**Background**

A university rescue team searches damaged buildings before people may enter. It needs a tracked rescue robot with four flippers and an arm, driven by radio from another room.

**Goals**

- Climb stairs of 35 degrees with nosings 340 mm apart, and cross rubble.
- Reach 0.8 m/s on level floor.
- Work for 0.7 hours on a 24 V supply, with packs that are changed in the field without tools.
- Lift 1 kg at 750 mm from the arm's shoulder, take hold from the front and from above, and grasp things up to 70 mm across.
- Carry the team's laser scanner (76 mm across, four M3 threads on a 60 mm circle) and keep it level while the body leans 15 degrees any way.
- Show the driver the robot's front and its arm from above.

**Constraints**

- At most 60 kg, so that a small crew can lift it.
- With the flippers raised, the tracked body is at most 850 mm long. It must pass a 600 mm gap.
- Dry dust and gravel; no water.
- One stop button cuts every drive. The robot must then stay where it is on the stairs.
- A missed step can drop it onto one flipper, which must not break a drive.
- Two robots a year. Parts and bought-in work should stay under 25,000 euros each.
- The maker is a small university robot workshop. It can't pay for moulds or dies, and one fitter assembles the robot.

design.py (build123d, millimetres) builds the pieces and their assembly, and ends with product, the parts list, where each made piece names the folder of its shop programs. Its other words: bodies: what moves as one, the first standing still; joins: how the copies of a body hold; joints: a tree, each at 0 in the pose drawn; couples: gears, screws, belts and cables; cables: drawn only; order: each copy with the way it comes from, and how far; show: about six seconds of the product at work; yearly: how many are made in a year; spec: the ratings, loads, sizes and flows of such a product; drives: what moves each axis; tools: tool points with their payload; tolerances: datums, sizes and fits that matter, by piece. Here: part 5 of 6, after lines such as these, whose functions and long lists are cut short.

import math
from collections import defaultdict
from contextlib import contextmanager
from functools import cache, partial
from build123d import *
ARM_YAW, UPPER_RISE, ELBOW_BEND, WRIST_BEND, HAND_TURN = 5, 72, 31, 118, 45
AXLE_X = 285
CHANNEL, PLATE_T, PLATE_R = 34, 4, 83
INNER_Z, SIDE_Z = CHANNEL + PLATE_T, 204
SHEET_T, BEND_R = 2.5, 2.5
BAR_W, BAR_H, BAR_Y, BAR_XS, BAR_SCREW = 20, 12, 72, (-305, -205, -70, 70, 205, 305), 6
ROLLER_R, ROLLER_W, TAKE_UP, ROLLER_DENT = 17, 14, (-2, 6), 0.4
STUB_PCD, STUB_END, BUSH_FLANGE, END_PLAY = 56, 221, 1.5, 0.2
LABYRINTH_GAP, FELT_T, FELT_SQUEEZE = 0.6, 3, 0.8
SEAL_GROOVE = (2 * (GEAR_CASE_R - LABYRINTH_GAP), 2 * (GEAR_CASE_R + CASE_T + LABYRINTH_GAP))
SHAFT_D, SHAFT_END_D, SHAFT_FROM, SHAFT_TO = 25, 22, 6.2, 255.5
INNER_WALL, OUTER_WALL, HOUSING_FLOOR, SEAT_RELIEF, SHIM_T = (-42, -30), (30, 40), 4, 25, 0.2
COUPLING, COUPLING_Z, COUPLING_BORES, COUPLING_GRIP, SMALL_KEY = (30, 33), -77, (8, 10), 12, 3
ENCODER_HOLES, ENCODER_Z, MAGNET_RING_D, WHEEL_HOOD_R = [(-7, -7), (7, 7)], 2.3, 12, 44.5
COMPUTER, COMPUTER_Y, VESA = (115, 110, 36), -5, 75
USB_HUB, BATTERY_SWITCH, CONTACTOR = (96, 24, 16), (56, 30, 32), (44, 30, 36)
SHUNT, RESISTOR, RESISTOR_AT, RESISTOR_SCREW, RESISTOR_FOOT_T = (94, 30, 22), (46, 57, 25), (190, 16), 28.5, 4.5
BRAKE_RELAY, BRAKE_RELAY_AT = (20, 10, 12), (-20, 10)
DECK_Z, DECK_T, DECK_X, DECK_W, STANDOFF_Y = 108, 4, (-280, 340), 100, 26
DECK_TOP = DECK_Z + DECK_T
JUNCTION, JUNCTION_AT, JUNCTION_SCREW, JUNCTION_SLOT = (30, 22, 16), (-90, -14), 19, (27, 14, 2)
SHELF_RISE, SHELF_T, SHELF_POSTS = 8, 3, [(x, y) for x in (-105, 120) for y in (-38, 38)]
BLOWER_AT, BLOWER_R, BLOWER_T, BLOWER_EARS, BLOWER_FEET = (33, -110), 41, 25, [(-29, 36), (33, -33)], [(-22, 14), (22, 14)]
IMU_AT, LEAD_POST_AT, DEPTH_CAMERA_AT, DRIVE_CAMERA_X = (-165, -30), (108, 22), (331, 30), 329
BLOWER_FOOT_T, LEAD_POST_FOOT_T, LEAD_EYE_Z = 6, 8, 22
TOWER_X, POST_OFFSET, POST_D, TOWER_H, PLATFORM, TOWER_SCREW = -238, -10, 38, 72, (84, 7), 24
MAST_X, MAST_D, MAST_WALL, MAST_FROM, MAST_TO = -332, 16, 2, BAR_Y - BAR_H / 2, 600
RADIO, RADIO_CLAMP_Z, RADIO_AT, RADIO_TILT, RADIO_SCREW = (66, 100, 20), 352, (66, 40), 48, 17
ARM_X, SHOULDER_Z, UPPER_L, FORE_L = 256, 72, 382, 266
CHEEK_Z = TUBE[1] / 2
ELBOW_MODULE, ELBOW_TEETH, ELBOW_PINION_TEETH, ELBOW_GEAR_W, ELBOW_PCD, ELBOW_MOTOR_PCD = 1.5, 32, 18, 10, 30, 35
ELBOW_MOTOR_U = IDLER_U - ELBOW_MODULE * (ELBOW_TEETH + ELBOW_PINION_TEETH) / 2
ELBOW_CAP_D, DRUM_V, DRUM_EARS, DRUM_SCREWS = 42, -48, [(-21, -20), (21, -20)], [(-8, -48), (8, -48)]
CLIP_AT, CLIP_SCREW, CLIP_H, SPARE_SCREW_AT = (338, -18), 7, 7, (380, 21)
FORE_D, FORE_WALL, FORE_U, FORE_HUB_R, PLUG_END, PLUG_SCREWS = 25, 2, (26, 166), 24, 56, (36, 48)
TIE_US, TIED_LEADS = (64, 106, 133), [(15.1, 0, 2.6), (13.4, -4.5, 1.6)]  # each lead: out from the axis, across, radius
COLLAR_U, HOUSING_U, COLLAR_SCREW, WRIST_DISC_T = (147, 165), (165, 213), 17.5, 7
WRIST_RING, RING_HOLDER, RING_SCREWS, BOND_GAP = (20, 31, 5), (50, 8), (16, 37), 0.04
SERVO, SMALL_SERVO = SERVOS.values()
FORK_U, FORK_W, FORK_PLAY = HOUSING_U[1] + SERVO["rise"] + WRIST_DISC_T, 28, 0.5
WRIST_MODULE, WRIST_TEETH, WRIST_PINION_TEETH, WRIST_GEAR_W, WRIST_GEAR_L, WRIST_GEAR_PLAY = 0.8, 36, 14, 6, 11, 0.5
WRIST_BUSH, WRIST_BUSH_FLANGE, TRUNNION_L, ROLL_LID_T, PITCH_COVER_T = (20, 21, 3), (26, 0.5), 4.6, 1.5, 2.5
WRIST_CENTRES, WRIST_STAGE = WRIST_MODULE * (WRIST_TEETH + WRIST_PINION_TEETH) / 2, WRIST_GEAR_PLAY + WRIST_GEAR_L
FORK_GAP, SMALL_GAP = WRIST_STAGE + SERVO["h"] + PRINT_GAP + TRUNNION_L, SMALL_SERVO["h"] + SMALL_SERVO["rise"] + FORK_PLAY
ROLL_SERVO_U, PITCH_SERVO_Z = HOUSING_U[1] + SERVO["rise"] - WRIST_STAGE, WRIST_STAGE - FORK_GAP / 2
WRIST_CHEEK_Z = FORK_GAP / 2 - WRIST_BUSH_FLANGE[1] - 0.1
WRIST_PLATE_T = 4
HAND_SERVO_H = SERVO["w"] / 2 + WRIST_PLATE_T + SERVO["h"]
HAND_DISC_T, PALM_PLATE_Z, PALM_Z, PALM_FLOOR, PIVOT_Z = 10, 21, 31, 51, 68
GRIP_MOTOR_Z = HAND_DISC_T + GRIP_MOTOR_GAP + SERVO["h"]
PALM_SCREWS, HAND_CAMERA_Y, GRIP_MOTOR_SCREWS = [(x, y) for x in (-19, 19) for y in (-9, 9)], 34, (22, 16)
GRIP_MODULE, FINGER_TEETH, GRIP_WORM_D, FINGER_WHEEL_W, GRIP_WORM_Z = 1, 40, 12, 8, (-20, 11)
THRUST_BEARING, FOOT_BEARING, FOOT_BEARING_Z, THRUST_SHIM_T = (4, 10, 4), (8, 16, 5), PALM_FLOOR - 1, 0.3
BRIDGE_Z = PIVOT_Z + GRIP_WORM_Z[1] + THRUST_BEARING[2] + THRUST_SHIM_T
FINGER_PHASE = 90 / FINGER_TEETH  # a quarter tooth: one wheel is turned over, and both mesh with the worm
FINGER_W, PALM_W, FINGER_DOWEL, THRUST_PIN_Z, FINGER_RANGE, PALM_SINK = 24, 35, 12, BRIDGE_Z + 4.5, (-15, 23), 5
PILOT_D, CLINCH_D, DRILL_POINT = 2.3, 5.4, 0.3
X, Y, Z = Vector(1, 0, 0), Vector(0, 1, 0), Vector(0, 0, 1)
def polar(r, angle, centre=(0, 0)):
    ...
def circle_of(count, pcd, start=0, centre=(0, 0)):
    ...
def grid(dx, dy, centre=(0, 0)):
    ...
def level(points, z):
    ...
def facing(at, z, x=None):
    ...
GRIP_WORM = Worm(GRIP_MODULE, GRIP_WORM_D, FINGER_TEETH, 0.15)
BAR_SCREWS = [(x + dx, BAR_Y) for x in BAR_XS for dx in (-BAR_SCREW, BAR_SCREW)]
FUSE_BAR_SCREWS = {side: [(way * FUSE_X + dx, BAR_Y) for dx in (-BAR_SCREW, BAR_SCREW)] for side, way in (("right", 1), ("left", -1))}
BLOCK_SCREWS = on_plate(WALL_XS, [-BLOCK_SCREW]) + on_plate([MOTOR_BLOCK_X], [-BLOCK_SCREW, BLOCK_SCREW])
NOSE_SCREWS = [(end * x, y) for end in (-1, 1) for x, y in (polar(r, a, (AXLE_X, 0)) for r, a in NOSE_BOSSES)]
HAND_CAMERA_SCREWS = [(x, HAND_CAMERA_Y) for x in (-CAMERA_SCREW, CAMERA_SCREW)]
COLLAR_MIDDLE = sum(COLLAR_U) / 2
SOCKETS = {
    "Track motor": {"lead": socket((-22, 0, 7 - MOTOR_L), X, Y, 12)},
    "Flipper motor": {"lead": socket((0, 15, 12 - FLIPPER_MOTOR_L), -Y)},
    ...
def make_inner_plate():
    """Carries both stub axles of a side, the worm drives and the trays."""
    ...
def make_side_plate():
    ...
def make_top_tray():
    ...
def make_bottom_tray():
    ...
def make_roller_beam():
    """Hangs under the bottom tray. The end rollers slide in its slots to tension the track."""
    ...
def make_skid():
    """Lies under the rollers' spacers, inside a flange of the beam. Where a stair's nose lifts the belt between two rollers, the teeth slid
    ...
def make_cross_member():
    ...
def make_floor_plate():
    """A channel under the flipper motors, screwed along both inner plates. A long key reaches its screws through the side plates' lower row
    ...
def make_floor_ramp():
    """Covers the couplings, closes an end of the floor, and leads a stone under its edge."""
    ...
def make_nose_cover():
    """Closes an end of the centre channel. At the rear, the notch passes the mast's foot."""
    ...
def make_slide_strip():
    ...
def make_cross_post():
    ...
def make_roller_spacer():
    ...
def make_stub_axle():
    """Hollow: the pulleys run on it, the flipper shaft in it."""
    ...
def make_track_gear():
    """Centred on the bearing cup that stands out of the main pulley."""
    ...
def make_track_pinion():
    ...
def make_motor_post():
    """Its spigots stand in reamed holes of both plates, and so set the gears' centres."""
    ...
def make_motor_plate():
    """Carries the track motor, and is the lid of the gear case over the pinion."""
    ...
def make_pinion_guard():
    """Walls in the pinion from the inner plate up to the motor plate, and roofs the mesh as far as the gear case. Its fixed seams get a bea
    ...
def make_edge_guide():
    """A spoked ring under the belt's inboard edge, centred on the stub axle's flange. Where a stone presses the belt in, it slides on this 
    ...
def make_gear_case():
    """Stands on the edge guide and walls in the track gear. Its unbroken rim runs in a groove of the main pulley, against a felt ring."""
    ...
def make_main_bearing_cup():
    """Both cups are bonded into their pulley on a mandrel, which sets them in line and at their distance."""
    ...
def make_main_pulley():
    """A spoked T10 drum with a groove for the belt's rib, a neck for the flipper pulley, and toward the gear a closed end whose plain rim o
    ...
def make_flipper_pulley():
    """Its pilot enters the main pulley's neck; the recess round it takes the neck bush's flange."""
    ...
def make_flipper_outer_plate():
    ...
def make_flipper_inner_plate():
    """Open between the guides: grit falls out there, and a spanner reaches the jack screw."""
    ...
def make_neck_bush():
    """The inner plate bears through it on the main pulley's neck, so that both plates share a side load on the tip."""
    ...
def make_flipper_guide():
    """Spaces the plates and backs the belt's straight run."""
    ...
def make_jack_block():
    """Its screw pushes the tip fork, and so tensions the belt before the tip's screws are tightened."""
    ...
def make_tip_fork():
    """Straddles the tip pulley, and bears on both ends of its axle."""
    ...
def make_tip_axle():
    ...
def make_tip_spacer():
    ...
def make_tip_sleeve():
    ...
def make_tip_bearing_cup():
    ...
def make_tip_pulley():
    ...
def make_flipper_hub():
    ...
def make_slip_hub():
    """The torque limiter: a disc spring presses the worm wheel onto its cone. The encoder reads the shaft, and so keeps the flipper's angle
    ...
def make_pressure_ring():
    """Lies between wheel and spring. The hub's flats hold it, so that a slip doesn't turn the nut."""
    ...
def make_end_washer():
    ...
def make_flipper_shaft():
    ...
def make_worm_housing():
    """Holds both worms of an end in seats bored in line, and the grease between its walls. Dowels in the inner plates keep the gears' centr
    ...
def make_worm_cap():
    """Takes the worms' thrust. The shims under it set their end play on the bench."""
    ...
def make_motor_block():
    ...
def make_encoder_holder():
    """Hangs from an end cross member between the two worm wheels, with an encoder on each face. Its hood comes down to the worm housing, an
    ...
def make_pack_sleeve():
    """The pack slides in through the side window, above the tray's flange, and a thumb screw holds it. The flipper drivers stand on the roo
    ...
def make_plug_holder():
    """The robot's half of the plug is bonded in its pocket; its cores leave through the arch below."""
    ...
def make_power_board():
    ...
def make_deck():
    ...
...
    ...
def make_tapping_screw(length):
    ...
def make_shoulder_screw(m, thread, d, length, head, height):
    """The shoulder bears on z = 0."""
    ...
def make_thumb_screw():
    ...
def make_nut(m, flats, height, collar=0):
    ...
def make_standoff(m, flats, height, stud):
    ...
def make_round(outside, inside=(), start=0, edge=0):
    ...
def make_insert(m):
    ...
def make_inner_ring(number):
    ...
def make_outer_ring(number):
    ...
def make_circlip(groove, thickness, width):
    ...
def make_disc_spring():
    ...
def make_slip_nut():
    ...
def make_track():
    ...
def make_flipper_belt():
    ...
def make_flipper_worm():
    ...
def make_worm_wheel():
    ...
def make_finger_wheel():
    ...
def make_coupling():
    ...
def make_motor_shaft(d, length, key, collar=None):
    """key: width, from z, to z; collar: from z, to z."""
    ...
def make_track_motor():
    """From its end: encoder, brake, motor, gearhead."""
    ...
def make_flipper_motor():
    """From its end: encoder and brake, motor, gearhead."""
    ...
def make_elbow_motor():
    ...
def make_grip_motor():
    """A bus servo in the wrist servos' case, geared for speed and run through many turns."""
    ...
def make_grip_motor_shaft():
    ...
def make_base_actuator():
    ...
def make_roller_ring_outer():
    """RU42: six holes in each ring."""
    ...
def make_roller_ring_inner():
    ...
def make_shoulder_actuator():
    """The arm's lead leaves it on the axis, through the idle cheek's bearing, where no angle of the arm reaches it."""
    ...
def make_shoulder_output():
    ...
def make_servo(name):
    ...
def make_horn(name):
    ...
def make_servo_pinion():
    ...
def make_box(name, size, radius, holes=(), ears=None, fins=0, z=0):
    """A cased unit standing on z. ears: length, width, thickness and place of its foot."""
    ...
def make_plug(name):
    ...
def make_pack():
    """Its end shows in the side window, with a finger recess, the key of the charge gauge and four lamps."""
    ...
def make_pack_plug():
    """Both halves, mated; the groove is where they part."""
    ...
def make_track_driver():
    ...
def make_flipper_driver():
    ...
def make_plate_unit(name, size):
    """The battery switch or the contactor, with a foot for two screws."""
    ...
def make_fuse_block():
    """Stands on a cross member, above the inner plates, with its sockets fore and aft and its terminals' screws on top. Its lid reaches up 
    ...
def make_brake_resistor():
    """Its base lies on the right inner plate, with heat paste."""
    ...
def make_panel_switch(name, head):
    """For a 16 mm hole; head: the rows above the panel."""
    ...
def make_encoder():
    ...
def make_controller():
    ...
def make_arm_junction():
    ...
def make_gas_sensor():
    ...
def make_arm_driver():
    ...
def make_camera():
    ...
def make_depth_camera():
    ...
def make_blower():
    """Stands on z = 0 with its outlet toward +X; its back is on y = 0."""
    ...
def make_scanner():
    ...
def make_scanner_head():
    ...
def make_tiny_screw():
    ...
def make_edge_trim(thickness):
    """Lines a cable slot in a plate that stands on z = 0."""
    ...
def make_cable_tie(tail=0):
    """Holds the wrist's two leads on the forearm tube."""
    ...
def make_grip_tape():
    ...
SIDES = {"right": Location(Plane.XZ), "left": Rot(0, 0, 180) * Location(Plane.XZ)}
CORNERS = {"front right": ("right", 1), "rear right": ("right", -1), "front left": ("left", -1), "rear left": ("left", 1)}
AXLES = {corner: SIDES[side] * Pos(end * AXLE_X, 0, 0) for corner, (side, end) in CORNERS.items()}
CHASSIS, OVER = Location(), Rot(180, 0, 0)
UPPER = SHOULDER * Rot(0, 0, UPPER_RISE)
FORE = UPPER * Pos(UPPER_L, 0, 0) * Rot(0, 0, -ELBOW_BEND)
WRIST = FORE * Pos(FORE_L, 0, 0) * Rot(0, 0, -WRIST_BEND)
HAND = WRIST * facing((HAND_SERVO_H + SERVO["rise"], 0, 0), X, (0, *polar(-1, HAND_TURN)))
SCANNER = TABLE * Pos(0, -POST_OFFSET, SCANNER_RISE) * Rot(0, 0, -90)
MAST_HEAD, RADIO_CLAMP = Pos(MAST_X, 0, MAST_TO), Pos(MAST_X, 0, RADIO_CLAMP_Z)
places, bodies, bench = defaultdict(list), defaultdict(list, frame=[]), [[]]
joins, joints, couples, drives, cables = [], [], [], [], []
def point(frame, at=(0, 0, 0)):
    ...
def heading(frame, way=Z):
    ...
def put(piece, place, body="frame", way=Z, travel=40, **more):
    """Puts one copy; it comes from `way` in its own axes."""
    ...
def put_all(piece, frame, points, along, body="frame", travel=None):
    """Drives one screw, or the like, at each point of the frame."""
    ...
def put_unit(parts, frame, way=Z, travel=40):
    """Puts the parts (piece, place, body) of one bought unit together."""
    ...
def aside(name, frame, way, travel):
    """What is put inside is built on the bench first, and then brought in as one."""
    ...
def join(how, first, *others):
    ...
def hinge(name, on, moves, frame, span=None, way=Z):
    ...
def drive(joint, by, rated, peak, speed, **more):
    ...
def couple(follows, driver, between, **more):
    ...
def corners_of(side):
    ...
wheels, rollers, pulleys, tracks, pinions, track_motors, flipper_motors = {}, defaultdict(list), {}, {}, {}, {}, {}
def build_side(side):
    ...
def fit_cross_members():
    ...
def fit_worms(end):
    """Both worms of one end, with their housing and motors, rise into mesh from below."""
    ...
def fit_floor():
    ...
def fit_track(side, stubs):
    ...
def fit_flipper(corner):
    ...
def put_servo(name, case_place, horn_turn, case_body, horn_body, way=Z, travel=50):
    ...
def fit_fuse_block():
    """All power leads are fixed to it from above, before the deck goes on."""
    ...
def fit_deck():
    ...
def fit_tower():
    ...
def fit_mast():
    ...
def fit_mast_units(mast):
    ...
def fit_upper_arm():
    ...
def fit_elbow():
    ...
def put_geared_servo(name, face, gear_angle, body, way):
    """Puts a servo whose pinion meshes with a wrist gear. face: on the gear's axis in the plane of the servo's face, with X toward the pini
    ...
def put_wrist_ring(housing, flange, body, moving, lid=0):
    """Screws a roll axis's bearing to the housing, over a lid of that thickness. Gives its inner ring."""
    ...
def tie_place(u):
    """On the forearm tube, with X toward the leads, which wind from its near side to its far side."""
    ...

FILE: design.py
def fit_wrist(tube):
    s, horn = SERVO, circle_of(4, SERVO["pcd"], 45)
    collar = [(COLLAR_MIDDLE, v) for v in (-COLLAR_SCREW, 0, COLLAR_SCREW)]
    housing = put("Roll housing", FORE, "forearm", X)
    put_all("Cap screw M4x40", FORE, level(collar, 16), -Z, "forearm")
    put_all("Lock nut M4", FORE, level(collar, -16), Z, "forearm", 14)
    join("clamp", housing, tube)
    for piece, u in zip(("Cut cable tie", "Cut cable tie", "Cable tie"), TIE_US):
        join("tie", put(piece, FORE * tie_place(u), "forearm", in_place="tied"), tube)
    flange = FORE * facing((HOUSING_U[1], 0, 0), X, -Z)
    roll, roll_line = put_geared_servo("roll pinion", flange * Pos(0, 0, s["rise"] - WRIST_STAGE), 0, "forearm", Z)
    with aside("roll gear", flange, Z, 20):
        roll_gear = put("Wrist gear", flange * Pos(0, 0, s["rise"] - WRIST_GEAR_L), "wrist fork")
        join("press", roll_gear, put("Dowel 6x12", flange * Pos(0, 0, s["rise"] - 6), "wrist fork", travel=15))
    ring = put_wrist_ring(housing, flange, "forearm", "wrist fork", ROLL_LID_T)
    join("glue", put("Wrist disc", flange * Pos(0, 0, s["rise"]), "wrist fork", travel=15), ring)
    fork = FORE * facing((FORK_U, 0, 0), X, Y)
    put("Wrist fork", fork, "wrist fork", travel=15)
    put_all("Flat screw M3x16", fork, level(horn, SHEET_T), -Z, "wrist fork")
    put_all("Black screw M3x10", FORE, [(ROLL_SERVO_U - s["h"] / 2, -s["w"] / 2 - 4, x - WRIST_CENTRES) for x in s["holes"]], Y, "forearm")
    axis, hand_flange = FORE * Pos(FORE_L, 0, 0), WRIST * facing((HAND_SERVO_H, 0, 0), X, Y)
    sides = [(WRIST_CENTRES - x, PITCH_SERVO_Z + s["h"] / 2) for x in s["holes"]]
    with aside("wrist", FORE, X, 70):
        wrist = put("Wrist body", WRIST, "wrist")
        join("press", wrist, *[put("Wrist bush", WRIST * side * Pos(0, 0, WRIST_CHEEK_Z), "wrist", travel=10) for side in (CHASSIS, OVER)])
        pitch_gear = put("Wrist gear", axis * OVER * Pos(0, 0, FORK_GAP / 2 - WRIST_GEAR_L), "wrist fork", path=[heading(WRIST, WRIST_STAGE * Z), heading(WRIST, -40 * X)])
        pitch, pitch_line = put_geared_servo("pitch pinion", WRIST * facing((0, 0, PITCH_SERVO_Z), -Z, Y), 90 - WRIST_BEND, "wrist", X)
        put_all("Flat screw M3x10", WRIST, [(s["w"] / 2 + WRIST_PLATE_T, y, z) for y, z in sides], -X, "wrist")
        put("Pitch cover", WRIST, "wrist", -X)
        put_all("Button screw M3x8", WRIST, [(-s["w"] / 2 - PITCH_COVER_T, y, z) for y, z in sides], X, "wrist")
        put("Wrist trunnion", axis * Pos(0, 0, FORK_GAP / 2 - TRUNNION_L), "wrist fork", travel=10)
        turn = put_servo("Servo", hand_flange, HAND_TURN, "wrist", "hand")
        ring = put_wrist_ring(wrist, hand_flange, "wrist", "hand")
        join("glue", put("Hand disc", HAND, "hand", travel=15), ring)
        put_all("Flat screw M3x16", HAND, level(horn, HAND_DISC_T), -Z, "hand")
        put_all("Flat screw M3x10", WRIST, [(HAND_SERVO_H - s["h"] / 2, x, -s["w"] / 2 - 4) for x in s["holes"]], Z, "wrist")
    join("press", pitch_gear, put("Dowel 6x12", axis * Pos(0, 0, -FORK_GAP / 2 - SHEET_T), "wrist fork", -Z, 20))
    for screw, side in (("Button screw M3x8", OVER), ("Button screw M3x6", CHASSIS)):
        put_all(screw, axis * side, level(horn, FORK_GAP / 2 + SHEET_T), -Z, "wrist fork")
    hinge("forearm roll", "forearm", "wrist fork", flange, (-150, 150))
    hinge("wrist pitch", "wrist fork", "wrist", WRIST, (WRIST_BEND - 120, WRIST_BEND + 100))
    hinge("hand roll", "wrist", "hand", HAND, (-180, 180))
    for joint, name, body, servo, line, gear in (("forearm roll", "roll pinion", "forearm", roll, roll_line, roll_gear), ("wrist pitch", "pitch pinion", "wrist", pitch, pitch_line, pitch_gear)):
        hinge(name, body, name, line)
        couple(name, joint, [servo[1], gear], ratio=-WRIST_TEETH / WRIST_PINION_TEETH)
        drive(joint, servo, 3.6, 8, 90)
    drive("hand roll", turn, 1.5, 4.4, 120)


def put_palm_pin(place):
    foot = place * Pos(0, 0, -PALM_W / 2)
    put("Finger screw", foot, "hand", travel=55)
    put("Lock nut M4", foot * OVER, "hand", travel=12)


def put_thrust_bearing(name, place):
    put_unit([(f"{name} seat", place, "hand"), (f"{name} runner", place, "grip worm")], HAND, travel=50)


def fit_gripper():
    put("Hand neck", HAND * Pos(0, 0, HAND_DISC_T), "hand", travel=15)
    line, face = HAND * Rot(0, 0, -90), Pos(0, 0, GRIP_MOTOR_Z)
    with aside("palm", HAND, Z, 50):
        put("Palm", HAND, "hand")
        motor = put_unit([("Grip motor", HAND * face, "hand"), ("Grip motor shaft", line * face, "grip worm")], HAND, -Z)
        put_all("Cap screw M2x8", HAND, level(grid(*GRIP_MOTOR_SCREWS), PALM_FLOOR), -Z, "hand")
        put("Palm plate", HAND * Pos(0, 0, PALM_PLATE_Z), "hand", -Z)
        put("Camera", HAND * facing((0, HAND_CAMERA_Y + 13, PALM_FLOOR + 11), Y, Z), "hand", X)
        put_all("Cap screw M3x35", HAND, level(HAND_CAMERA_SCREWS, PALM_PLATE_Z), Z, "hand")
    put_all("Cap screw M3x40", HAND, level(PALM_SCREWS, PALM_FLOOR - PALM_SINK), -Z, "hand")
    put_thrust_bearing("Foot bearing", HAND * Pos(0, 0, FOOT_BEARING_Z))
    worm = put("Grip worm", line * Pos(0, 0, PIVOT_Z), "grip worm", travel=50)
    put_thrust_bearing("Thrust bearing", HAND * Pos(0, 0, BRIDGE_Z - THRUST_SHIM_T) * OVER)
    put("Thrust shim", HAND * Pos(0, 0, BRIDGE_Z - THRUST_SHIM_T), "hand", travel=15)
    put("Thrust bridge", HAND * Pos(0, 0, THRUST_PIN_Z), "hand", travel=20)
    put_palm_pin(HAND * facing((0, 0, THRUST_PIN_Z), -Y))
    gears = []
    for name, turn, side in (("finger A", 0, CHASSIS), ("finger B", 180, OVER)):
        pivot = HAND * Rot(0, 0, turn) * facing((GRIP_WORM.centres, 0, PIVOT_Z), -Y, X)
        with aside(name, pivot, X, 40):
            finger = put("Finger", pivot, name)
            gears.append(put("Finger wheel", pivot * side * Rot(0, 0, -FINGER_PHASE) * Pos(0, 0, -FINGER_WHEEL_W / 2), name, -X))
            dowel = put("Dowel 3x22", pivot * Pos(FINGER_DOWEL, 0, -11), name)
            join("press", dowel, gears[-1])
            join("glue", dowel, finger)
            join("glue", put("Grip tape", pivot, name, in_place="wound"), finger)
        put_palm_pin(pivot if turn == 0 else pivot * OVER)
        hinge(name, "hand", name, pivot, FINGER_RANGE)
    hinge("grip worm", "hand", "grip worm", HAND * Pos(0, 0, PIVOT_Z))
    couple("grip worm", "finger A", [worm, gears[0]], ratio=FINGER_TEETH)
    couple("finger B", "grip worm", [gears[1], worm], ratio=1 / FINGER_TEETH)
    drive("finger A", motor, 4, 6, 15)


def assemble():
    stubs = build_side("right")
    fit_cross_members()
    put_all("Flat screw M4x12", SIDES["right"], level(BAR_SCREWS + FUSE_BAR_SCREWS["right"], INNER_Z), -Z)
    with aside("left side", SIDES["left"], Z, 80):
        stubs |= build_side("left")
    for end in ("front", "rear"):
        fit_worms(end)
    put_all("Flat screw M4x12", SIDES["left"], level(BAR_SCREWS + FUSE_BAR_SCREWS["left"], INNER_Z), -Z)
    for frame in SIDES.values():
        put_all("Flat screw M4x10", frame, level(BLOCK_SCREWS, INNER_Z), -Z)
    fit_floor()
    for frame in SIDES.values():
        put("Nose cover", frame * Pos(AXLE_X, 0, 0), way=X, travel=60)
    for frame in SIDES.values():
        put_all("Tapping screw 2.9x13", frame, level(NOSE_SCREWS, INNER_Z), -Z)
    mast = fit_mast()
    for side in SIDES:
        fit_track(side, stubs)
    for corner in CORNERS:
        fit_flipper(corner)
    fit_fuse_block()
    fit_deck()
    fit_tower()
    fit_mast_units(mast)
    fit_upper_arm()
    fit_wrist(fit_elbow())
    fit_gripper()


assemble()

# ---------------------------------------------------------------- wiring
# Rails
#   pack, 22.2 V (25.2 full): two 6S packs, each with an 80 A fuse of its own -> XT90 plug -> battery switch, 2 x 10 mm2 a pack. The main switch on the shelf turns
#   the battery switch on; it starts softly, and keeps a full pack from feeding a flat one. All returns meet on the fuse block's return bar, which is bonded to the chassis.
#   drives, 137 A peak (35 A a track, 11 A a flipper, 15 A arm, 5 A base, 3 A gimbal and blower): battery switch -> contactor -> the fuse block's drive bus, 25 mm2. Its ten fuses:
#   40 A to each track driver, 2 x 6 mm2; 15 A to each flipper driver and to the arm, 2 x 1.5 mm2; 5 A to the base actuator, 2 x 0.5 mm2; 3 A to the gimbal servos and the blower, through the controller, 2 x 0.25 mm2.
#   braking: the packs' diodes let nothing back, so the shunt regulator (30 A fuse, 2 x 4 mm2) switches the brake resistor across the drive bus at 26.5 V, over a full pack
#   and under the converter's 28 V. It lies behind the contactor, and so works after a stop too. 1 ohm takes 700 W; a stop at the tracks' grip returns 330 W for
#   a moment, and 40 degrees downhill at 1.1 m/s 240 W, 1 kJ a storey, which warms the inner plate by 1 K.
#   logic, 10 A: the battery switch's protected outlet -> the fuse block's logic bus, 1.5 mm2. Its two fuses: 5 A to the computer and 5 A to the power board, 2 x 0.5 mm2.
#   On the board, 3 A to the contactor's coil, the radio and, through the brake relay, the track brakes. Each pin-out there has a plug of its own: supply JST VH, coil JST PH,
#   stop button Micro-Fit, controller JST XH with four ways, radio JST XH with two ways.
#   5 V, 1 A: converter on the power board -> controller, flipper encoders. USB 5 V: computer and hub -> cameras, scanner, inertial unit, gas sensor.
# Drivers and inputs; a lead that is drawn singly holds all the cores of its unit, and each lead has a socket of its own
#   track motor, its encoder and brake: track driver of its side, white lead. Flipper motor, its encoder and brake: a flipper driver of its side, violet lead.
#   flipper encoders: controller. Gimbal servos: the controller's servo bus. CAN: controller -> the three drivers of each side in a chain, base actuator, arm junction.
#   base and shoulder actuator with their brakes: own drivers. Elbow motor and its brake: arm driver 2. Wrist servos and grip motor: the servo bus of arm driver 3, limited to 5 A.
#   The arm's supply, CAN and USB run in one hybrid lead from the junction to the shoulder, and on to arm driver 2. Hand camera: USB outlet of arm driver 1.
#   computer: Ethernet to the radio; USB to the controller, the scanner, the depth camera and the hub. Hub: three cameras, inertial unit, gas sensor.
#   stop button: in series with the contactor's coil on the power board, so that it cuts all drives but the scanner's head, which USB feeds. The controller's enable switches the same coil, and drops when the
#   computer loses the radio link. All nine brakes close without current; the contactor's auxiliary contact tells the controller, which has the drivers let them fall at once.
#   brake relay: its coil lies parallel to the contactor's. Its contact feeds both track brakes' coils, by a core that runs unswitched through the controller and on in each
#   side's CAN lead to the track driver, so that the stop button drops these brakes even if controller and drivers hang.
BLACK_LEAD, RED_LEAD, WHITE_LEAD, VIOLET_LEAD, GREY_LEAD = (f"{colour} rubber" for colour in ("black", "#c0282a", "white", "#7a55a8", "#8c8c88"))
PLATFORM_TOP = Pos(TOWER_X, 0, DECK_TOP + TOWER_H + PLATFORM[1])
LOWER_WINDING, UPPER_WINDING = (176, 292, 2), (384, 556, 4)  # on the mast: from, to, turns


def lead_end(copy, at, way):
    """The body, place and outward direction of a lead that enters a copy at a point of it."""
    piece, _, number = copy.rpartition("-")
    place = places[piece][int(number) - 1]
    body = next(body for body, members in bodies.items() if copy in members)
    return body, (place * Pos(*at)).position, place.position - (place * Pos(*way)).position


def plug(copy, name):
    s = SOCKETS[copy.rpartition("-")[0]][name]
    return lead_end(copy, Vector(s["at"]) + s["way"] * s["depth"], s["way"])


def route(start, *legs):
    """From one end through the legs to the other. Each leg is a body, a frame and points in it; a bare list lies on the chassis. Gives each point's body, place and direction."""
    *legs, end = [("frame", CHASSIS, leg) if isinstance(leg, list) else leg for leg in legs]
    spots = [start[:2], *[(body, Vector(point(frame, at))) for body, frame, points in legs for at in points], end[:2]]
    ways = [(b - a).normalized() for (_, a), (_, b) in zip(spots, spots[1:])]
    turns = [start[2], *[(a + b).normalized() for a, b in zip(ways, ways[1:])], -end[2]]
    return [(body, at, way) for (body, at), way in zip(spots, turns)]


def lay(d, finish, stops):
    cables.append({"d": d, "finish": finish, "through": [[body, [round(v, 2) for v in at], [round(v, 3) for v in way]] for body, at, way in stops]})


def cable(d, finish, *way):
    lay(d, finish, route(*way))


def pair(d, first, last, *legs):
    """A red and a black core, side by side; first, last: how they lie in their two sockets."""
    stops, sides = route(*legs), [Vector(heading(CHASSIS, first))]
    for _, _, way in stops[1:-1]:
        sides.append((sides[-1] - way * sides[-1].dot(way)).normalized())
    end = Vector(heading(CHASSIS, last))
    sides.append(end * math.copysign(1, end.dot(sides[-1])))
    for finish, sign in ((RED_LEAD, 1), (BLACK_LEAD, -1)):
        lay(d, finish, [(body, at + side * sign * d / 2, way) for (body, at, way), side in zip(stops, sides)])


def round_mast(low, high, turns, start):
    return [(*polar(MAST_D / 2 + 2.5, start + 60 * k, (MAST_X, 0)), low + (high - low) * k / turns / 6) for k in range(6 * turns + 1)]


def upper(*points):
    return "upper arm", UPPER, points


def fore(*points):
    return "forearm", FORE, points


def wrist(*points):
    return "wrist", WRIST, points


def arm_coil():
    """Three springy turns behind the lead post pay the arm's lead out as the base turns, and draw it back."""
    r, (x, y) = 20, JUNCTION_AT
    floor = DECK_TOP + SHELF_RISE + SHELF_T + SOCKETS["Arm junction"]["arm"]["at"][2]
    return [(x + 8 * k / 6, *polar(r, 60 * k - 90, (y + 34, floor + r))) for k in range(18)]


def round_elbow(k):
    """The way of one of the wrist's leads: through the clip, once round the elbow's axis like a clock's spring, and half round the tube under its ties."""
    out, across, r = TIED_LEADS[k]
    u, reach, high, low = CLIP_AT[0] + (1.6, -2.6)[k], (20, 24.5)[k], CHEEK_Z - r, FORE_D / 2 + r
    clip = [(u, CLIP_AT[1] - 4), (u + 0.5, CLIP_AT[1] + 4), (u + 8.5, 0)]
    outer = [polar(reach + more, angle, (UPPER_L, 0)) for more, angle in ((6, 135), (1, 85), (0, 30), (0, -30))]
    inner = [(*polar(reach, ELBOW_BEND - 90 - 57 * n), max(high - 2.5 * (n + 1), low)) for n in range(5)]
    along = [tuple((tie_place(TIE_US[0] + (TIE_US[2] - TIE_US[0]) * n / 4) * Pos(out, across, 1.8)).position) for n in range(5)]
    return upper(*level(clip + outer, high)), fore(*inner, *along)


def lead_eye():
    return [(LEAD_POST_AT[0] + x, LEAD_POST_AT[1], DECK_TOP + SHELF_RISE + SHELF_T + LEAD_EYE_Z) for x in (-16, 16)]


def round_drum():
    return upper(*[(*polar(21.2, 230 + 50 * k, (ELBOW_MOTOR_U, DRUM_V)), -39 - k) for k in range(6)])


def encoder_lead(corner):
    """A flipper encoder's end of its lead, and the way out through the hood."""
    side, end = CORNERS[corner]
    number = list(CORNERS).index(corner)
    start = lead_end(f"Encoder-{(3, 2, 4, 1)[number]}", (-9.5 * end, 0, 1.6), end * X)
    way = [(-end * 20, 3, ENCODER_Z + 1.6), *[(end * x, y, 1.5) for x, y in (polar(r, 150) for r in (WHEEL_HOOD_R - 8, WHEEL_HOOD_R + 10))]]
    return start, ("frame", AXLES[corner], way)


# Leads that pass an inner plate: the way in the track loop, and on through the centre channel from the right and from the left side
SIDE_WAYS = {
    "pack": ([(63, -75, 164), (100, -64, 158), (117, -29, 127), (108, -6, 38)],
             [(75, 3, -8), (-100, 22, -12), (-160, 24, -3), (-190, 15, 13)], [(-118, 25, 2), (-160, 18, 15)]),
    "track": ([(83, 6, 122)], [(89, -29, 29), (-18, -3, 84)], [(-99, 89, 21), (-129, 16, 27), (-178, 10, 36), (-190, 17, 52), (-182, 28, 72)]),
    "CAN": ([(46, -29, 113), (83, -9, 81)], [(115, -29, 33), (154, -4, 93), (154, -8, 114), (139, -17, 125)], [(-85, 36, 17), (-4, 18, 125), (20, 38, 131)]),
    "feed 1": ([(67, 14, 85)], [(77, -10, 20), (-52, 6, 43)], [(-133, 21, 22), (-182, 12, 58)]),
    "feed 2": ([(13, 16, 148), (87, 24, 46)], [(83, -22, -8), (60, 4, -6), (-62, 7, 42)], [(-111, 28, 31), (-175, 7, 57), (-175, -4, 75)]),
    "motor 1": ([(85, -1, 43)], [(78, -20, -19)], [(-84, 22, -3), (-80, 14, -12)]),
    "motor 2": ([(89, -11, 34)], [(62, 3, -18), (16, 13, -16), (-54, 7, -11)], [(-29, 31, -24), (17, 30, -16), (45, 30, 1), (65, 30, -7)]),
}


def wire_side(side):
    n = list(SIDES).index(side) + 1
    xt90, track, stack = f"Pack plug-{n}", f"Track driver-{n}", [f"Flipper driver-{2 * n + k}" for k in (-1, 0)]

    def loop(*points):
        return "frame", SIDES[side], points

    def through(name):
        return loop(*SIDE_WAYS[name][0]), SIDE_WAYS[name][n]

    pair(6, Y, Y, plug(f"Battery pack-{n}", "lead"), loop((6, -22, 184), (18, 18, 183), (33, 24, 175), (46, 14, 167)), plug(xt90, "pack"))
    pair(6, Y, Z, plug(xt90, "robot"), *through("pack"), plug("Battery switch-1", f"{side} pack"))
    pair(5, X, Y, plug(track, "supply"), *through("track"), plug("Fuse block-1", f"{side} track"))
    cable(7, WHITE_LEAD, plug(track, "motor"), loop((90, -36, 130), (88, -22, 168), (104, 2, 188), (134, 18, 194)), plug(f"Track motor-{n}", "lead"))
    for k, (driver, corner) in enumerate(zip(stack, sorted(corners_of(side), key=lambda corner: -CORNERS[corner][1])), 1):
        cable(5, RED_LEAD, plug(driver, "supply"), *through(f"feed {k}"), plug("Fuse block-1", corner))
        cable(5, VIOLET_LEAD, plug(driver, "motor"), *through(f"motor {k}"), plug(flipper_motors[corner], "lead"))
    cable(3, BLACK_LEAD, plug(track, "CAN in"), *through("CAN"), plug("Controller-1", f"{side} CAN"))
    cable(3, BLACK_LEAD, plug(track, "CAN out"), loop((-12, -12, 132), (-103, -9, 127)), plug(stack[0], "CAN in"))
    cable(3, BLACK_LEAD, plug(stack[0], "CAN out"), loop((-100, 1, 174), (-106, 7, 165), (-100, 13, 156)), plug(stack[1], "CAN in"))


def wire_supply():
    switch, fuses = partial(plug, "Battery switch-1"), partial(plug, "Fuse block-1")
    cable(8, RED_LEAD, switch("drives"), plug("Contactor-1", "in"))
    cable(8, RED_LEAD, plug("Contactor-1", "out"), [(-97, -15, 71), (-107, -21, 89)], fuses("drives"))
    cable(8, BLACK_LEAD, switch("return"), [(-182, -19, 72), (-173, -21, 89)], fuses("return"))
    pair(4, Y, Y, fuses("shunt"), [(-178, 17, 72), (-143, 11, 43), (-34, 31, -9)], plug("Shunt regulator-1", "bus"))
    pair(4, Y, Y, plug("Shunt regulator-1", "resistor"), [(43, 27, -9)], plug("Brake resistor-1", "lead"))
    cable(4, RED_LEAD, switch("logic"), [(-180, -11, 72)], fuses("logic"))
    cable(3, BLACK_LEAD, switch("switch"), [(-192, -25, 63), (-111, 8, 10), (-103, 12, 44)], plug("Main switch-1", "lead"))
    cable(4, BLACK_LEAD, fuses("bond"), [(-177, 4, 29)], lead_end("Button screw M6x16-4", (0, 0, 3), -Z))
    cable(5, RED_LEAD, fuses("arm"), [(-95, 7, 102), (-74, 19, 104), (-50, 14, 103), (-44, -2, 92), (-58, -14, 83), (-86, -11, 90)], plug("Arm junction-1", "supply"))
    cable(4, BLACK_LEAD, fuses("base"), [(-99, 18, 96), (-53, -24, 105), (39, 21, 82), (129, -27, 96), (146, -30, 97)], plug("Base actuator-1", "supply"))
    cable(3, RED_LEAD, fuses("gimbal"), [(-54, -9, 100)], controller("gimbal supply"))
    cable(4, GREY_LEAD, fuses("computer"), [(-147, 30, 10)], computer("supply"))
    cable(4, GREY_LEAD, fuses("board"), [(-86, -20, 64), (36, 8, 50)], board("supply"))
    cable(3, BLACK_LEAD, board("coil"), [(-49, 11, 32)], plug("Contactor-1", "coil"))
    cable(3, RED_LEAD, board("controller"), [(142, 8, 117)], controller("board"))
    cable(2, RED_LEAD, lead_end("Blower-1", (0, 2 - BLOWER_T, 6), Y), [(29, -144, 120), (11, -143, 118), (-12, -118, 118), (-22, -62, 122)], controller("blower"))


def wire_signals():
    cable(2, WHITE_LEAD, plug("Contactor-1", "contact"), [(-58, -6, 46)], controller("contactor"))
    cable(3, WHITE_LEAD, controller("base CAN"), [(141, -7, 123)], plug("Base actuator-1", "CAN"))
    cable(3, BLACK_LEAD, controller("arm CAN"), [(-4, 42, 124), (-56, 32, 117)], plug("Arm junction-1", "CAN"))
    cable(3, WHITE_LEAD, controller("USB"), [(-5, -12, 121)], computer("controller"))
    cable(3, BLACK_LEAD, hub("computer"), [(20, 11, 64)], computer("hub"))
    cable(3, BLACK_LEAD, plug("Arm junction-1", "USB"), [(-67, -15, 92), (44, -14, 96), (20, 16, 69)], hub("hand camera"))
    cable(3, BLACK_LEAD, plug("Inertial unit-1", "USB"), [(-66, -26, 143), (-38, -10, 119)], hub("inertial unit"))
    cable(3, BLACK_LEAD, plug("Camera-1", "USB"), [(306, 32, 100), (129, 26, 95), (81, 26, 64), (47, 26, 59)], hub("drive camera"))
    cable(4, GREY_LEAD, plug("Depth camera-1", "USB"), [(178, 17, 116), (81, -14, 60), (48, -16, 63)], computer("depth camera"))
    for corner, way in (("front right", [(192, -16, 64), (130, -14, 125)]), ("front left", [(188, -6, 60), (134, 1, 124)]),
                        ("rear right", [(-152, -28, 57), (-62, -20, 89), (-4, -13, 127)]), ("rear left", [(-161, -10, 51), (-78, -6, 87)])):
        cable(2, WHITE_LEAD, *encoder_lead(corner), way, controller(corner))


def wire_tower_and_mast():
    def platform(*points):
        return "frame", PLATFORM_TOP, points

    cable(3, BLACK_LEAD, plug("Scanner-1", "USB"), ("scanner table", SCANNER, [(52, 0, 2), (60, -2, -22)]),
          platform((46, -22, 56), (14, -44, 34), (-20, -26, 32), (-22, -1, 12), (-20, 1, -14), (-15, 3, -71)), [(-206, -9, 87), (-119, 1, 49)], computer("scanner"))
    cable(3, BLACK_LEAD, plug("Small servo-1", "in"), platform((0, -7, -17), (-8, 2, -75)), [(-183, 7, 89), (-144, -5, 62), (-73, 4, 96), (-34, 5, 108)], controller("gimbal"))
    cable(3, BLACK_LEAD, plug("Small servo-1", "out"), platform((29, -7, 9), (54, -5, 4), (63, -22, 14), (40, -50, 40), (4, -52, 56)), plug("Small servo-2", "in"))
    cable(3, BLACK_LEAD, board("stop"), [(80, 15, 47), (29, 14, 50), (-24, 14, 49), (-107, 8, 48), (-124, 5, 49), (-188, -5, 57), (-214, -8, 63), (-290, -13, 109), (-315, -8, 141), (-321, 0, 167)],
          round_mast(*LOWER_WINDING, 30), [(-333, 16, 301)], plug("Stop button-1", "lead"))
    cable(3, BLACK_LEAD, board("radio"), [(115, 10, 31), (61, 11, 37), (-2, 15, 44), (-82, 23, 51), (-100, 24, 52), (-225, 28, 66), (-297, 21, 109), (-343, 2, 162)],
          round_mast(*LOWER_WINDING, 246), [(-322, -15, 306), (-325, -31, 346), (-313, -36, 386), (-293, -34, 392)], plug("Radio-1", "supply"))
    cable(4, BLACK_LEAD, computer("network"), [(-143, -31, 54), (-307, -16, 92), (-348, -13, 147), (-344, -15, 163)],
          round_mast(*LOWER_WINDING, 318), [(-318, 18, 300), (-328, 31, 326), (-319, 32, 373), (-302, 34, 393), (-286, 34, 391)], plug("Radio-1", "network"))
    cable(4, BLACK_LEAD, hub("mast camera"), [(-91, 19, 59), (-200, -2, 58), (-263, -7, 92), (-310, -6, 132), (-313, 5, 163)],
          round_mast(*LOWER_WINDING, 102), [(-352, -6, 306), (-343, -19, 331), (-345, -19, 369)], round_mast(*UPPER_WINDING, 330),
          ("frame", MAST_HEAD, [(12, 20, -34), (31, 35, -18), (46, 29, -5)]), plug("Camera-2", "USB"))
    cable(3, BLACK_LEAD, hub("gas sensor"), [(-146, 31, 40), (-316, 22, 126)], round_mast(*LOWER_WINDING, 174), [(-336, -13, 306), (-326, -16, 334), (-325, -16, 361)],
          round_mast(*UPPER_WINDING, 30), ("frame", MAST_HEAD, [(-4, 16, -30), (0, 31, 6), (4, 29, 29)]), plug("Gas and sound sensor-1", "USB"))


def wire_arm():
    first, second, third = (partial(plug, f"Arm driver-{n}") for n in (1, 2, 3))
    roll, pitch, turn = (partial(plug, f"Servo-{n}") for n in (1, 2, 3))
    cable(6, BLACK_LEAD, plug("Arm junction-1", "arm"), arm_coil(), [(-61, 19, 127), (-39, 44, 136), (30, 30, 148)], lead_eye(), [(166, 14, 146)], plug("Shoulder actuator-1", "in"))
    # The arm's lead leaves the shoulder on its axis: nothing sweeps it, and it only twists, 90 degrees each way over 240 mm.
    cable(6, BLACK_LEAD, plug("Shoulder actuator-1", "out"), upper((2, 2, -56), (26, 24, -82), (82, 52, -84), (128, 40, -62)), second("A1"))
    cable(3, RED_LEAD, lead_end("Power plug-1", (-6, 0, 0), X),
          upper((-26, -22, 32), (-26, 0, 33), (-10, 25, 32), (28, 34, 32), (61, 23, 31.5), (121, 23, 31.5), (129, 25, 30), (136, 29, 31), (148, 37, 43), (157, 39, 43), (164, 38, 36)), second("B2"))
    cable(3, BLACK_LEAD, lead_end("Bus plug-1", (-9, 0, 0), X),
          upper((-24, -14, 32), (-13, 13, 33), (7, 22, 32), (32, 29.5, 32), (62, 19, 32), (121, 19, 32), (151, 28, 34), (172, 30, 26)), second("B3"))
    cable(3, BLACK_LEAD, second("B1"), first("A1"))
    cable(3, RED_LEAD, second("B4"), first("A4"))
    cable(3, BLACK_LEAD, first("B1"), third("A1"))
    cable(3, RED_LEAD, first("A2"), upper((167, 33, 44), (182, 27, 55), (204, 2, 52), (196, -26, 47), (180, -32, 36)), third("A3"))
    cable(4, BLACK_LEAD, second("A4"), upper((195, 27, -38), (227, -1, -46), (264, -28, -49)), round_drum(), upper((259, -62, -46), (252, -44, -89), (252, -6, -120)), plug("Elbow motor-1", "lead"))
    cable(5, BLACK_LEAD, third("A4"), upper((199, -33, 39), (228, -36, 41), (292, -62, 25), (336, -57, 19)), *round_elbow(0),
          fore((141, 7, -15), (145, 25, -18), (162, 41, -22), (186, 46, -30), (196, 40, -46), (195, 25, -54), (188, 10, -48)), roll("back 2"))
    # The pitch servo's lead loops round the outside of the fork and comes in from the hand's side, where the fork never sweeps.
    cable(4, BLACK_LEAD, roll("back 1"), fore((182, -2, -84), (204, -10, -124)), ("wrist fork", FORE, [(236, -18, -102)]),
          wrist((32, -13, -42), (25, -21, -14), (7, -25, 1), (-2, -18, 7)), pitch("front 1"))
    cable(3, BLACK_LEAD, pitch("front 2"), wrist((12, -20, 8), (24, -20, 6)), turn("back 1"))
    cable(3, BLACK_LEAD, turn("back 2"), wrist((31, -23, -12), (36, -23, -34), (50, -28, -54), (72, -36, -34), (72, -41, 2)), ("hand", HAND, [(4, -30, 16)]), plug("Grip motor-1", "bus"))
    cable(3, BLACK_LEAD, first("B4"), upper((196, -35, 44), (228, -34, 48), (290, -39, 30), (320, -54, 22)), *round_elbow(1),
          fore((144, 4, -16), (152, 14, -25), (165, 6, -45), (192, -22, -52), (240, 0, -48), (280, 24, -34), (316, 34, -40)),
          wrist((-18, 34, -68), (24, 20, -62), (58, 6, -54)), ("hand", HAND, [(34, 34, 31)]), plug("Camera-3", "USB"))


controller, computer, hub, board = (partial(plug, f"{unit}-1") for unit in ("Controller", "Computer", "USB hub", "Power board"))
wire_side("right")
wire_side("left")
wire_supply()
wire_signals()
wire_tower_and_mast()
wire_arm()


def copies(piece, shape):
    return [place * shape for place in places[piece]]


if __name__ == "__main__":
    assembly = Compound(children=[
        *copies("Inner plate", make_inner_plate()),  # Inner plate
        *copies("Side plate", make_side_plate()),  # Side plate
        *copies("Top tray", make_top_tray()),  # Top tray
        *copies("Bottom tray", make_bottom_tray()),  # Bottom tray
        *copies("Roller beam", make_roller_beam()),  # Roller beam
        *copies("Skid", make_skid()),  # Skid
        *copies("Cross member", make_cross_member()),  # Cross member
        *copies("Floor plate", make_floor_plate()),  # Floor plate
        *copies("Floor ramp", make_floor_ramp()),  # Floor ramp
        *copies("Nose cover", make_nose_cover()),  # Nose cover
        *copies("Slide strip", make_slide_strip()),  # Slide strip
        *copies("Cross post", make_cross_post()),  # Cross post
        *copies("Roller spacer", make_roller_spacer()),  # Roller spacer
        *copies("Stub axle", make_stub_axle()),  # Stub axle
        *copies("Track gear", make_track_gear()),  # Track gear
        *copies("Track pinion", make_track_pinion()),  # Track pinion
        *copies("Motor post", make_motor_post()),  # Motor post
        *copies("Motor plate", make_motor_plate()),  # Motor plate
        *copies("Pinion guard", make_pinion_guard()),  # Pinion guard
        *copies("Gear case", make_gear_case()),  # Gear case
        *copies("Edge guide", make_edge_guide()),  # Edge guide
        *copies("Main bearing cup", make_main_bearing_cup()),  # Main bearing cup
        *copies("Main pulley", make_main_pulley()),  # Main pulley
        *copies("Flipper pulley", make_flipper_pulley()),  # Flipper pulley
        *copies("Flipper outer plate", make_flipper_outer_plate()),  # Flipper outer plate
        *copies("Flipper inner plate", make_flipper_inner_plate()),  # Flipper inner plate
        *copies("Neck bush", make_neck_bush()),  # Neck bush
        *copies("Flipper guide", make_flipper_guide()),  # Flipper guide
        *copies("Jack block", make_jack_block()),  # Jack block
        *copies("Tip fork", make_tip_fork()),  # Tip fork
        *copies("Tip axle", make_tip_axle()),  # Tip axle
        *copies("Tip spacer", make_tip_spacer()),  # Tip spacer
        *copies("Tip sleeve", make_tip_sleeve()),  # Tip sleeve
        *copies("Tip bearing cup", make_tip_bearing_cup()),  # Tip bearing cup
        *copies("Tip pulley", make_tip_pulley()),  # Tip pulley
        *copies("Flipper hub", make_flipper_hub()),  # Flipper hub
        *copies("End washer", make_end_washer()),  # End washer
        *copies("Flipper shaft", make_flipper_shaft()),  # Flipper shaft
        *copies("Slip hub", make_slip_hub()),  # Slip hub
        *copies("Pressure ring", make_pressure_ring()),  # Pressure ring
        *copies("Worm housing", make_worm_housing()),  # Worm housing
        *copies("Worm cap", make_worm_cap()),  # Worm cap
        *copies("Motor block", make_motor_block()),  # Motor block
        *copies("Encoder holder", make_encoder_holder()),  # Encoder holder
        *copies("Pack sleeve", make_pack_sleeve()),  # Pack sleeve
        *copies("Plug holder", make_plug_holder()),  # Plug holder
        *copies("Power board", make_power_board()),  # Power board
        *copies("Deck", make_deck()),  # Deck
        *copies("Wing", make_wing()),  # Wing
        *copies("Shelf", make_shelf()),  # Shelf
        *copies("Blower bracket", make_blower_bracket()),  # Blower bracket
        *copies("Lead post", make_lead_post()),  # Lead post
        *copies("Tower", make_tower()),  # Tower
        *copies("Gimbal foot", make_gimbal_foot()),  # Gimbal foot
        *copies("Gimbal cradle", make_gimbal_cradle()),  # Gimbal cradle
        *copies("Scanner table", make_scanner_table()),  # Scanner table
        *copies("Mast", make_mast()),  # Mast
        *copies("Mast foot", make_mast_foot()),  # Mast foot
        *copies("Radio bracket", make_radio_bracket()),  # Radio bracket
        *copies("Mast head", make_mast_head()),  # Mast head
        *copies("Turntable", make_turntable()),  # Turntable
        *copies("Arm base", make_arm_base()),  # Arm base
        *copies("Shoulder cradle", make_shoulder_cradle()),  # Shoulder cradle
        *copies("Drive cheek", make_drive_cheek()),  # Drive cheek
        *copies("Idle cheek", make_idle_cheek()),  # Idle cheek
        *copies("Shoulder cap", make_shoulder_cap()),  # Shoulder cap
        *copies("Upper arm tube", make_upper_arm_tube()),  # Upper arm tube
        *copies("Lower sleeve", make_lower_sleeve()),  # Lower sleeve
        *copies("Upper sleeve", make_upper_sleeve()),  # Upper sleeve
        *copies("Port cheek", make_port_cheek()),  # Port cheek
        *copies("Motor cheek", make_motor_cheek()),  # Motor cheek
        *copies("Elbow cap", make_elbow_cap()),  # Elbow cap
        *copies("Upper gear cover", make_upper_gear_cover()),  # Upper gear cover
        *copies("Lower gear cover", make_lower_gear_cover()),  # Lower gear cover
        *copies("Lead clip", make_lead_clip()),  # Lead clip
        *copies("Drum bracket", make_drum_bracket()),  # Drum bracket
        *copies("Cable drum", make_cable_drum()),  # Cable drum
        *copies("Elbow gear", make_elbow_gear()),  # Elbow gear
        *copies("Elbow idler", make_elbow_idler()),  # Elbow idler
        *copies("Idler axle", make_idler_axle()),  # Idler axle
        *copies("Elbow pinion", make_elbow_pinion()),  # Elbow pinion
        *copies("Elbow shaft", make_elbow_shaft()),  # Elbow shaft
        *copies("Elbow spacer", make_elbow_spacer()),  # Elbow spacer
        *copies("Forearm hub", make_forearm_hub()),  # Forearm hub
        *copies("Forearm tube", make_forearm_tube()),  # Forearm tube
        *copies("Roll housing", make_roll_housing()),  # Roll housing
        *copies("Roll lid", make_roll_lid()),  # Roll lid
        *copies("Wrist gear", make_wrist_gear()),  # Wrist gear
        *copies("Wrist trunnion", make_wrist_trunnion()),  # Wrist trunnion
        *copies("Ring holder", make_ring_holder()),  # Ring holder
        *copies("Wrist disc", make_wrist_disc()),  # Wrist disc
        *copies("Wrist fork", make_wrist_fork()),  # Wrist fork
        *copies("Wrist body", make_wrist_body()),  # Wrist body
        *copies("Pitch cover", make_pitch_cover()),  # Pitch cover
        *copies("Hand disc", make_hand_disc()),  # Hand disc
        *copies("Hand neck", make_hand_neck()),  # Hand neck
        *copies("Palm plate", make_palm_plate()),  # Palm plate
        *copies("Palm", make_palm()),  # Palm
        *copies("Grip worm", make_grip_worm()),  # Grip worm
        *copies("Thrust bridge", make_thrust_bridge()),  # Thrust bridge
        *copies("Finger", make_finger()),  # Finger
        *copies("Track", make_track()),  # Track
        *copies("Flipper belt", make_flipper_belt()),  # Flipper belt
        *copies("Flipper worm", make_flipper_worm()),  # Flipper worm
        *copies("Worm wheel", make_worm_wheel()),  # Worm wheel
        *copies("Worm coupling", make_coupling()),  # Worm coupling
        *copies("Finger wheel", make_finger_wheel()),  # Finger wheel
        *copies("Roller sleeve", make_round([(13, ROLLER_W)], [(8.1, ROLLER_W)])),  # Roller sleeve
        *copies("Roller tyre", make_round([(2 * ROLLER_R, ROLLER_W - 0.5)], [(13.1, ROLLER_W - 2), (22, ROLLER_W - 0.5)], 1.5, 0.6)),  # Roller tyre
        *copies("Bearing 6908 inner", make_inner_ring("6908")),  # Bearing 6908 inner
        *copies("Bearing 6908 outer", make_outer_ring("6908")),  # Bearing 6908 outer
        *copies("Bearing 6809 inner", make_inner_ring("6809")),  # Bearing 6809 inner
        *copies("Bearing 6809 outer", make_outer_ring("6809")),  # Bearing 6809 outer
        *copies("Bearing 71903 inner", make_inner_ring("71903")),  # Bearing 71903 inner
        *copies("Bearing 71903 outer", make_outer_ring("71903")),  # Bearing 71903 outer
        *copies("Bearing 6803 inner", make_inner_ring("6803")),  # Bearing 6803 inner
        *copies("Bearing 6803 outer", make_outer_ring("6803")),  # Bearing 6803 outer
        *copies("Bearing 6802 inner", make_inner_ring("6802")),  # Bearing 6802 inner
        *copies("Bearing 6802 outer", make_outer_ring("6802")),  # Bearing 6802 outer
        *copies("Wrist ring outer", make_round([WRIST_RING[1:]], [(25.6, WRIST_RING[2])], edge=0.15)),  # Wrist ring outer
        *copies("Wrist ring inner", make_round([(25.4, WRIST_RING[2])], [WRIST_RING[::2]], edge=0.15)),  # Wrist ring inner
        *copies("Thrust bearing seat", make_round([(THRUST_BEARING[1], 1.2), (9.6, 2.75)], [(4.2, 2.75)])),  # Thrust bearing seat
        *copies("Thrust bearing runner", make_round([(9.8, THRUST_BEARING[2])], [THRUST_BEARING[::2]], 2.8)),  # Thrust bearing runner
        *copies("Foot bearing seat", make_round([(FOOT_BEARING[1], 1.5), (15.6, 3.45)], [(8.2, 3.45)])),  # Foot bearing seat
        *copies("Foot bearing runner", make_round([(15.8, FOOT_BEARING[2])], [FOOT_BEARING[::2]], 3.5)),  # Foot bearing runner
        *copies("Thrust shim", make_round([(THRUST_BEARING[1], THRUST_SHIM_T)], [(5, THRUST_SHIM_T)])),  # Thrust shim
        *copies("Worm shim", make_round([(29.9, SHIM_T)], [(22, SHIM_T)])),  # Worm shim
        *copies("Felt ring", make_round([(SEAL_GROOVE[1], FELT_T)], [(SEAL_GROOVE[0], FELT_T)])),  # Felt ring
        *copies("Flanged bush", make_round([(28.05, 0), (35, BUSH_FLANGE)], [(SHAFT_D, BUSH_FLANGE)], -20, 0.3)),  # Flanged bush
        *copies("Idler bush", make_round([(12, ELBOW_GEAR_W)], [(10, ELBOW_GEAR_W)], edge=0.3)),  # Idler bush
        *copies("Wrist bush", make_round([(WRIST_BUSH[1] + 0.05, 0), WRIST_BUSH_FLANGE], [(WRIST_BUSH[0], WRIST_BUSH_FLANGE[1])], -WRIST_BUSH[2])),  # Wrist bush
        *copies("Disc spring", make_disc_spring()),  # Disc spring
        *copies("Slip nut", make_slip_nut()),  # Slip nut
        *copies("Shaft circlip", make_circlip(21, 1.2, 3)),  # Shaft circlip
        *copies("Axle circlip", make_circlip(37.5, 1.75, 4.4)),  # Axle circlip
        *copies("Encoder magnet", make_round([(6, 3)], edge=0.15)),  # Encoder magnet
        *copies("Magnet ring", make_round([(MAGNET_RING_D, 3)], [(6.1, 3)], edge=0.15)),  # Magnet ring
        *copies("Plate edge trim", make_edge_trim(PLATE_T)),  # Plate edge trim
        *copies("Shelf edge trim", make_edge_trim(SHELF_T)),  # Shelf edge trim
        *copies("Encoder", make_encoder()),  # Encoder
        *copies("Encoder screw", make_tiny_screw()),  # Encoder screw
        *copies("Track motor", make_track_motor()),  # Track motor
        *copies("Track motor shaft", make_motor_shaft(12, 30, key=(4, 11.5, 28), collar=(3.1, 11))),  # Track motor shaft
        *copies("Flipper motor", make_flipper_motor()),  # Flipper motor
        *copies("Flipper motor shaft", make_motor_shaft(COUPLING_BORES[0], 28, key=(SMALL_KEY, 17, 27))),  # Flipper motor shaft
        *copies("Base actuator", make_base_actuator()),  # Base actuator
        *copies("Base actuator shaft", make_motor_shaft(12, 25, key=(4, 6, 24), collar=(2.1, DECK_T))),  # Base actuator shaft
        *copies("Roller ring outer", make_roller_ring_outer()),  # Roller ring outer
        *copies("Roller ring inner", make_roller_ring_inner()),  # Roller ring inner
        *copies("Shoulder actuator", make_shoulder_actuator()),  # Shoulder actuator
        *copies("Shoulder output", make_shoulder_output()),  # Shoulder output
        *copies("Elbow motor", make_elbow_motor()),  # Elbow motor
        *copies("Elbow motor shaft", make_motor_shaft(10, 26, key=(3, 8, 24), collar=(2.1, 6.5))),  # Elbow motor shaft
        *copies("Servo", make_servo("Servo")),  # Servo
        *copies("Servo horn", make_horn("Servo")),  # Servo horn
        *copies("Servo pinion", make_servo_pinion()),  # Servo pinion
        *copies("Small servo", make_servo("Small servo")),  # Small servo
        *copies("Small servo horn", make_horn("Small servo")),  # Small servo horn
        *copies("Grip motor", make_grip_motor()),  # Grip motor

        *copies("Grip motor shaft", make_grip_motor_shaft()),  # Grip motor shaft
        *copies("Blower", make_blower()),  # Blower
        *copies("Blower wheel", make_round([(36, BLOWER_T - 3)], edge=1)),  # Blower wheel
        *copies("Scanner", make_scanner()),  # Scanner
        *copies("Scanner head", make_scanner_head()),  # Scanner head
        *copies("Battery pack", make_pack()),  # Battery pack
        *copies("Pack plug", make_pack_plug()),  # Pack plug
        *copies("Bus plug", make_plug("Bus plug")),  # Bus plug
        *copies("Power plug", make_plug("Power plug")),  # Power plug
        *copies("Track driver", make_track_driver()),  # Track driver
        *copies("Flipper driver", make_flipper_driver()),  # Flipper driver
        *copies("Computer", make_box("Computer", COMPUTER, 8, fins=12)),  # Computer
        *copies("USB hub", make_box("USB hub", USB_HUB, 3)),  # USB hub
        *copies("Battery switch", make_plate_unit("Battery switch", BATTERY_SWITCH)),  # Battery switch
        *copies("Fuse block", make_fuse_block()),  # Fuse block
        *copies("Shunt regulator", make_box("Shunt regulator", SHUNT, 3, fins=4)),  # Shunt regulator
        *copies("Brake resistor", make_brake_resistor()),  # Brake resistor
        *copies("Contactor", make_plate_unit("Contactor", CONTACTOR)),  # Contactor
        *copies("Brake relay", make_box("Brake relay", BRAKE_RELAY, 1)),  # Brake relay
        *copies("Controller", make_controller()),  # Controller
        *copies("Arm junction", make_arm_junction()),  # Arm junction
        *copies("Arm driver", make_arm_driver()),  # Arm driver
        *copies("Camera", make_camera()),  # Camera
        *copies("Depth camera", make_depth_camera()),  # Depth camera
        *copies("Inertial unit", make_box("Inertial unit", (58, 30, 18), 4)),  # Inertial unit
        *copies("Radio", make_box("Radio", RADIO, 7, z=-RADIO[2])),  # Radio
        *copies("Gas and sound sensor", make_gas_sensor()),  # Gas and sound sensor
        *copies("Stop button", make_panel_switch("Stop button", [(20, 3), (12, 7), (30, 15)])),  # Stop button
        *copies("Main switch", make_panel_switch("Main switch", [(20, 2), (13, 5)])),  # Main switch
        *copies("Panel nut", make_nut(16, 19, 3)),  # Panel nut
        *copies("Grip tape", make_grip_tape()),  # Grip tape
        *copies("Deck standoff", make_standoff(4, 7, DECK_Z - BAR_Y - BAR_H / 2, 8)),  # Deck standoff
        *copies("Shelf standoff", make_standoff(3, 5.5, SHELF_RISE, 4)),  # Shelf standoff
        *copies("Tower standoff", make_standoff(3, 5, TOWER_H, 4)),  # Tower standoff
        *copies("Board spacer", make_round([(6, 5)], [(3.2, 5)])),  # Board spacer
        *copies("Pivot screw", make_shoulder_screw(4, 5, 6, 3.7, 10, 2)),  # Pivot screw
        *copies("Thumb screw", make_thumb_screw()),  # Thumb screw
        *copies("Insert M3x6", make_insert(3)),  # Insert M3x6
        *copies("Insert M5x8", make_insert(5)),  # Insert M5x8
        *copies("Lock nut M4", make_nut(4, 7, 3.2, 1.8)),  # Lock nut M4
        *copies("Finger screw", make_shoulder_screw(4, 7, 5, PALM_W, 8, 3)),  # Finger screw
        *copies("Clinch nut M4", make_round([(CLINCH_D, 0), (7.9, 2)], [(4, 2)], -0.9)),  # Clinch nut M4
        *copies("Cut cable tie", make_cable_tie()),  # Cut cable tie
        *copies("Cable tie", make_cable_tie(30)),  # Cable tie
        *copies("Dowel 3x22", make_round([(3, 22)], edge=0.3)),  # Dowel 3x22
        *copies("Dowel 4x16", make_round([(4, 16)], edge=0.3)),  # Dowel 4x16
        *copies("Dowel 6x12", make_round([(6, 12)], edge=0.3)),  # Dowel 6x12
        *copies("Tapping screw 2.9x9.5", make_tapping_screw(9.5)),  # Tapping screw 2.9x9.5
        *copies("Tapping screw 2.9x13", make_tapping_screw(13)),  # Tapping screw 2.9x13
        *copies("Black flat screw M4x12", make_flat_screw(4, 12)),  # Black flat screw M4x12
        *copies("Black screw M3x6", make_button_screw(3, 6)),  # Black screw M3x6
        *copies("Black screw M3x10", make_button_screw(3, 10)),  # Black screw M3x10
        *copies("Black screw M3x12", make_button_screw(3, 12)),  # Black screw M3x12
        *copies("Black screw M4x8", make_button_screw(4, 8)),  # Black screw M4x8
        *copies("Black screw M4x10", make_button_screw(4, 10)),  # Black screw M4x10
        *copies("Black screw M4x12", make_button_screw(4, 12)),  # Black screw M4x12
        *copies("Black screw M4x16", make_button_screw(4, 16)),  # Black screw M4x16
        *copies("Black screw M8x20", make_button_screw(8, 20)),  # Black screw M8x20
        *copies("Brass screw M6x16", make_button_screw(6, 16)),  # Brass screw M6x16
        *copies("Button screw M3x6", make_button_screw(3, 6)),  # Button screw M3x6
        *copies("Button screw M3x8", make_button_screw(3, 8)),  # Button screw M3x8
        *copies("Button screw M3x10", make_button_screw(3, 10)),  # Button screw M3x10
        *copies("Button screw M3x14", make_button_screw(3, 14)),  # Button screw M3x14
        *copies("Button screw M3x16", make_button_screw(3, 16)),  # Button screw M3x16
        *copies("Button screw M4x8", make_button_screw(4, 8)),  # Button screw M4x8
        *copies("Button screw M4x10", make_button_screw(4, 10)),  # Button screw M4x10
        *copies("Button screw M4x12", make_button_screw(4, 12)),  # Button screw M4x12
        *copies("Button screw M4x16", make_button_screw(4, 16)),  # Button screw M4x16
        *copies("Button screw M5x12", make_button_screw(5, 12)),  # Button screw M5x12
        *copies("Button screw M6x16", make_button_screw(6, 16)),  # Button screw M6x16
        *copies("Button screw M8x30", make_button_screw(8, 30)),  # Button screw M8x30
        *copies("Cap screw M2x8", make_cap_screw(2, 8)),  # Cap screw M2x8
        *copies("Cap screw M3x16", make_cap_screw(3, 16)),  # Cap screw M3x16
        *copies("Cap screw M3x20", make_cap_screw(3, 20)),  # Cap screw M3x20
        *copies("Cap screw M3x35", make_cap_screw(3, 35)),  # Cap screw M3x35
        *copies("Cap screw M3x40", make_cap_screw(3, 40)),  # Cap screw M3x40
        *copies("Cap screw M4x20", make_cap_screw(4, 20)),  # Cap screw M4x20
        *copies("Cap screw M4x40", make_cap_screw(4, 40)),  # Cap screw M4x40
        *copies("Cap screw M4x50", make_cap_screw(4, 50)),  # Cap screw M4x50
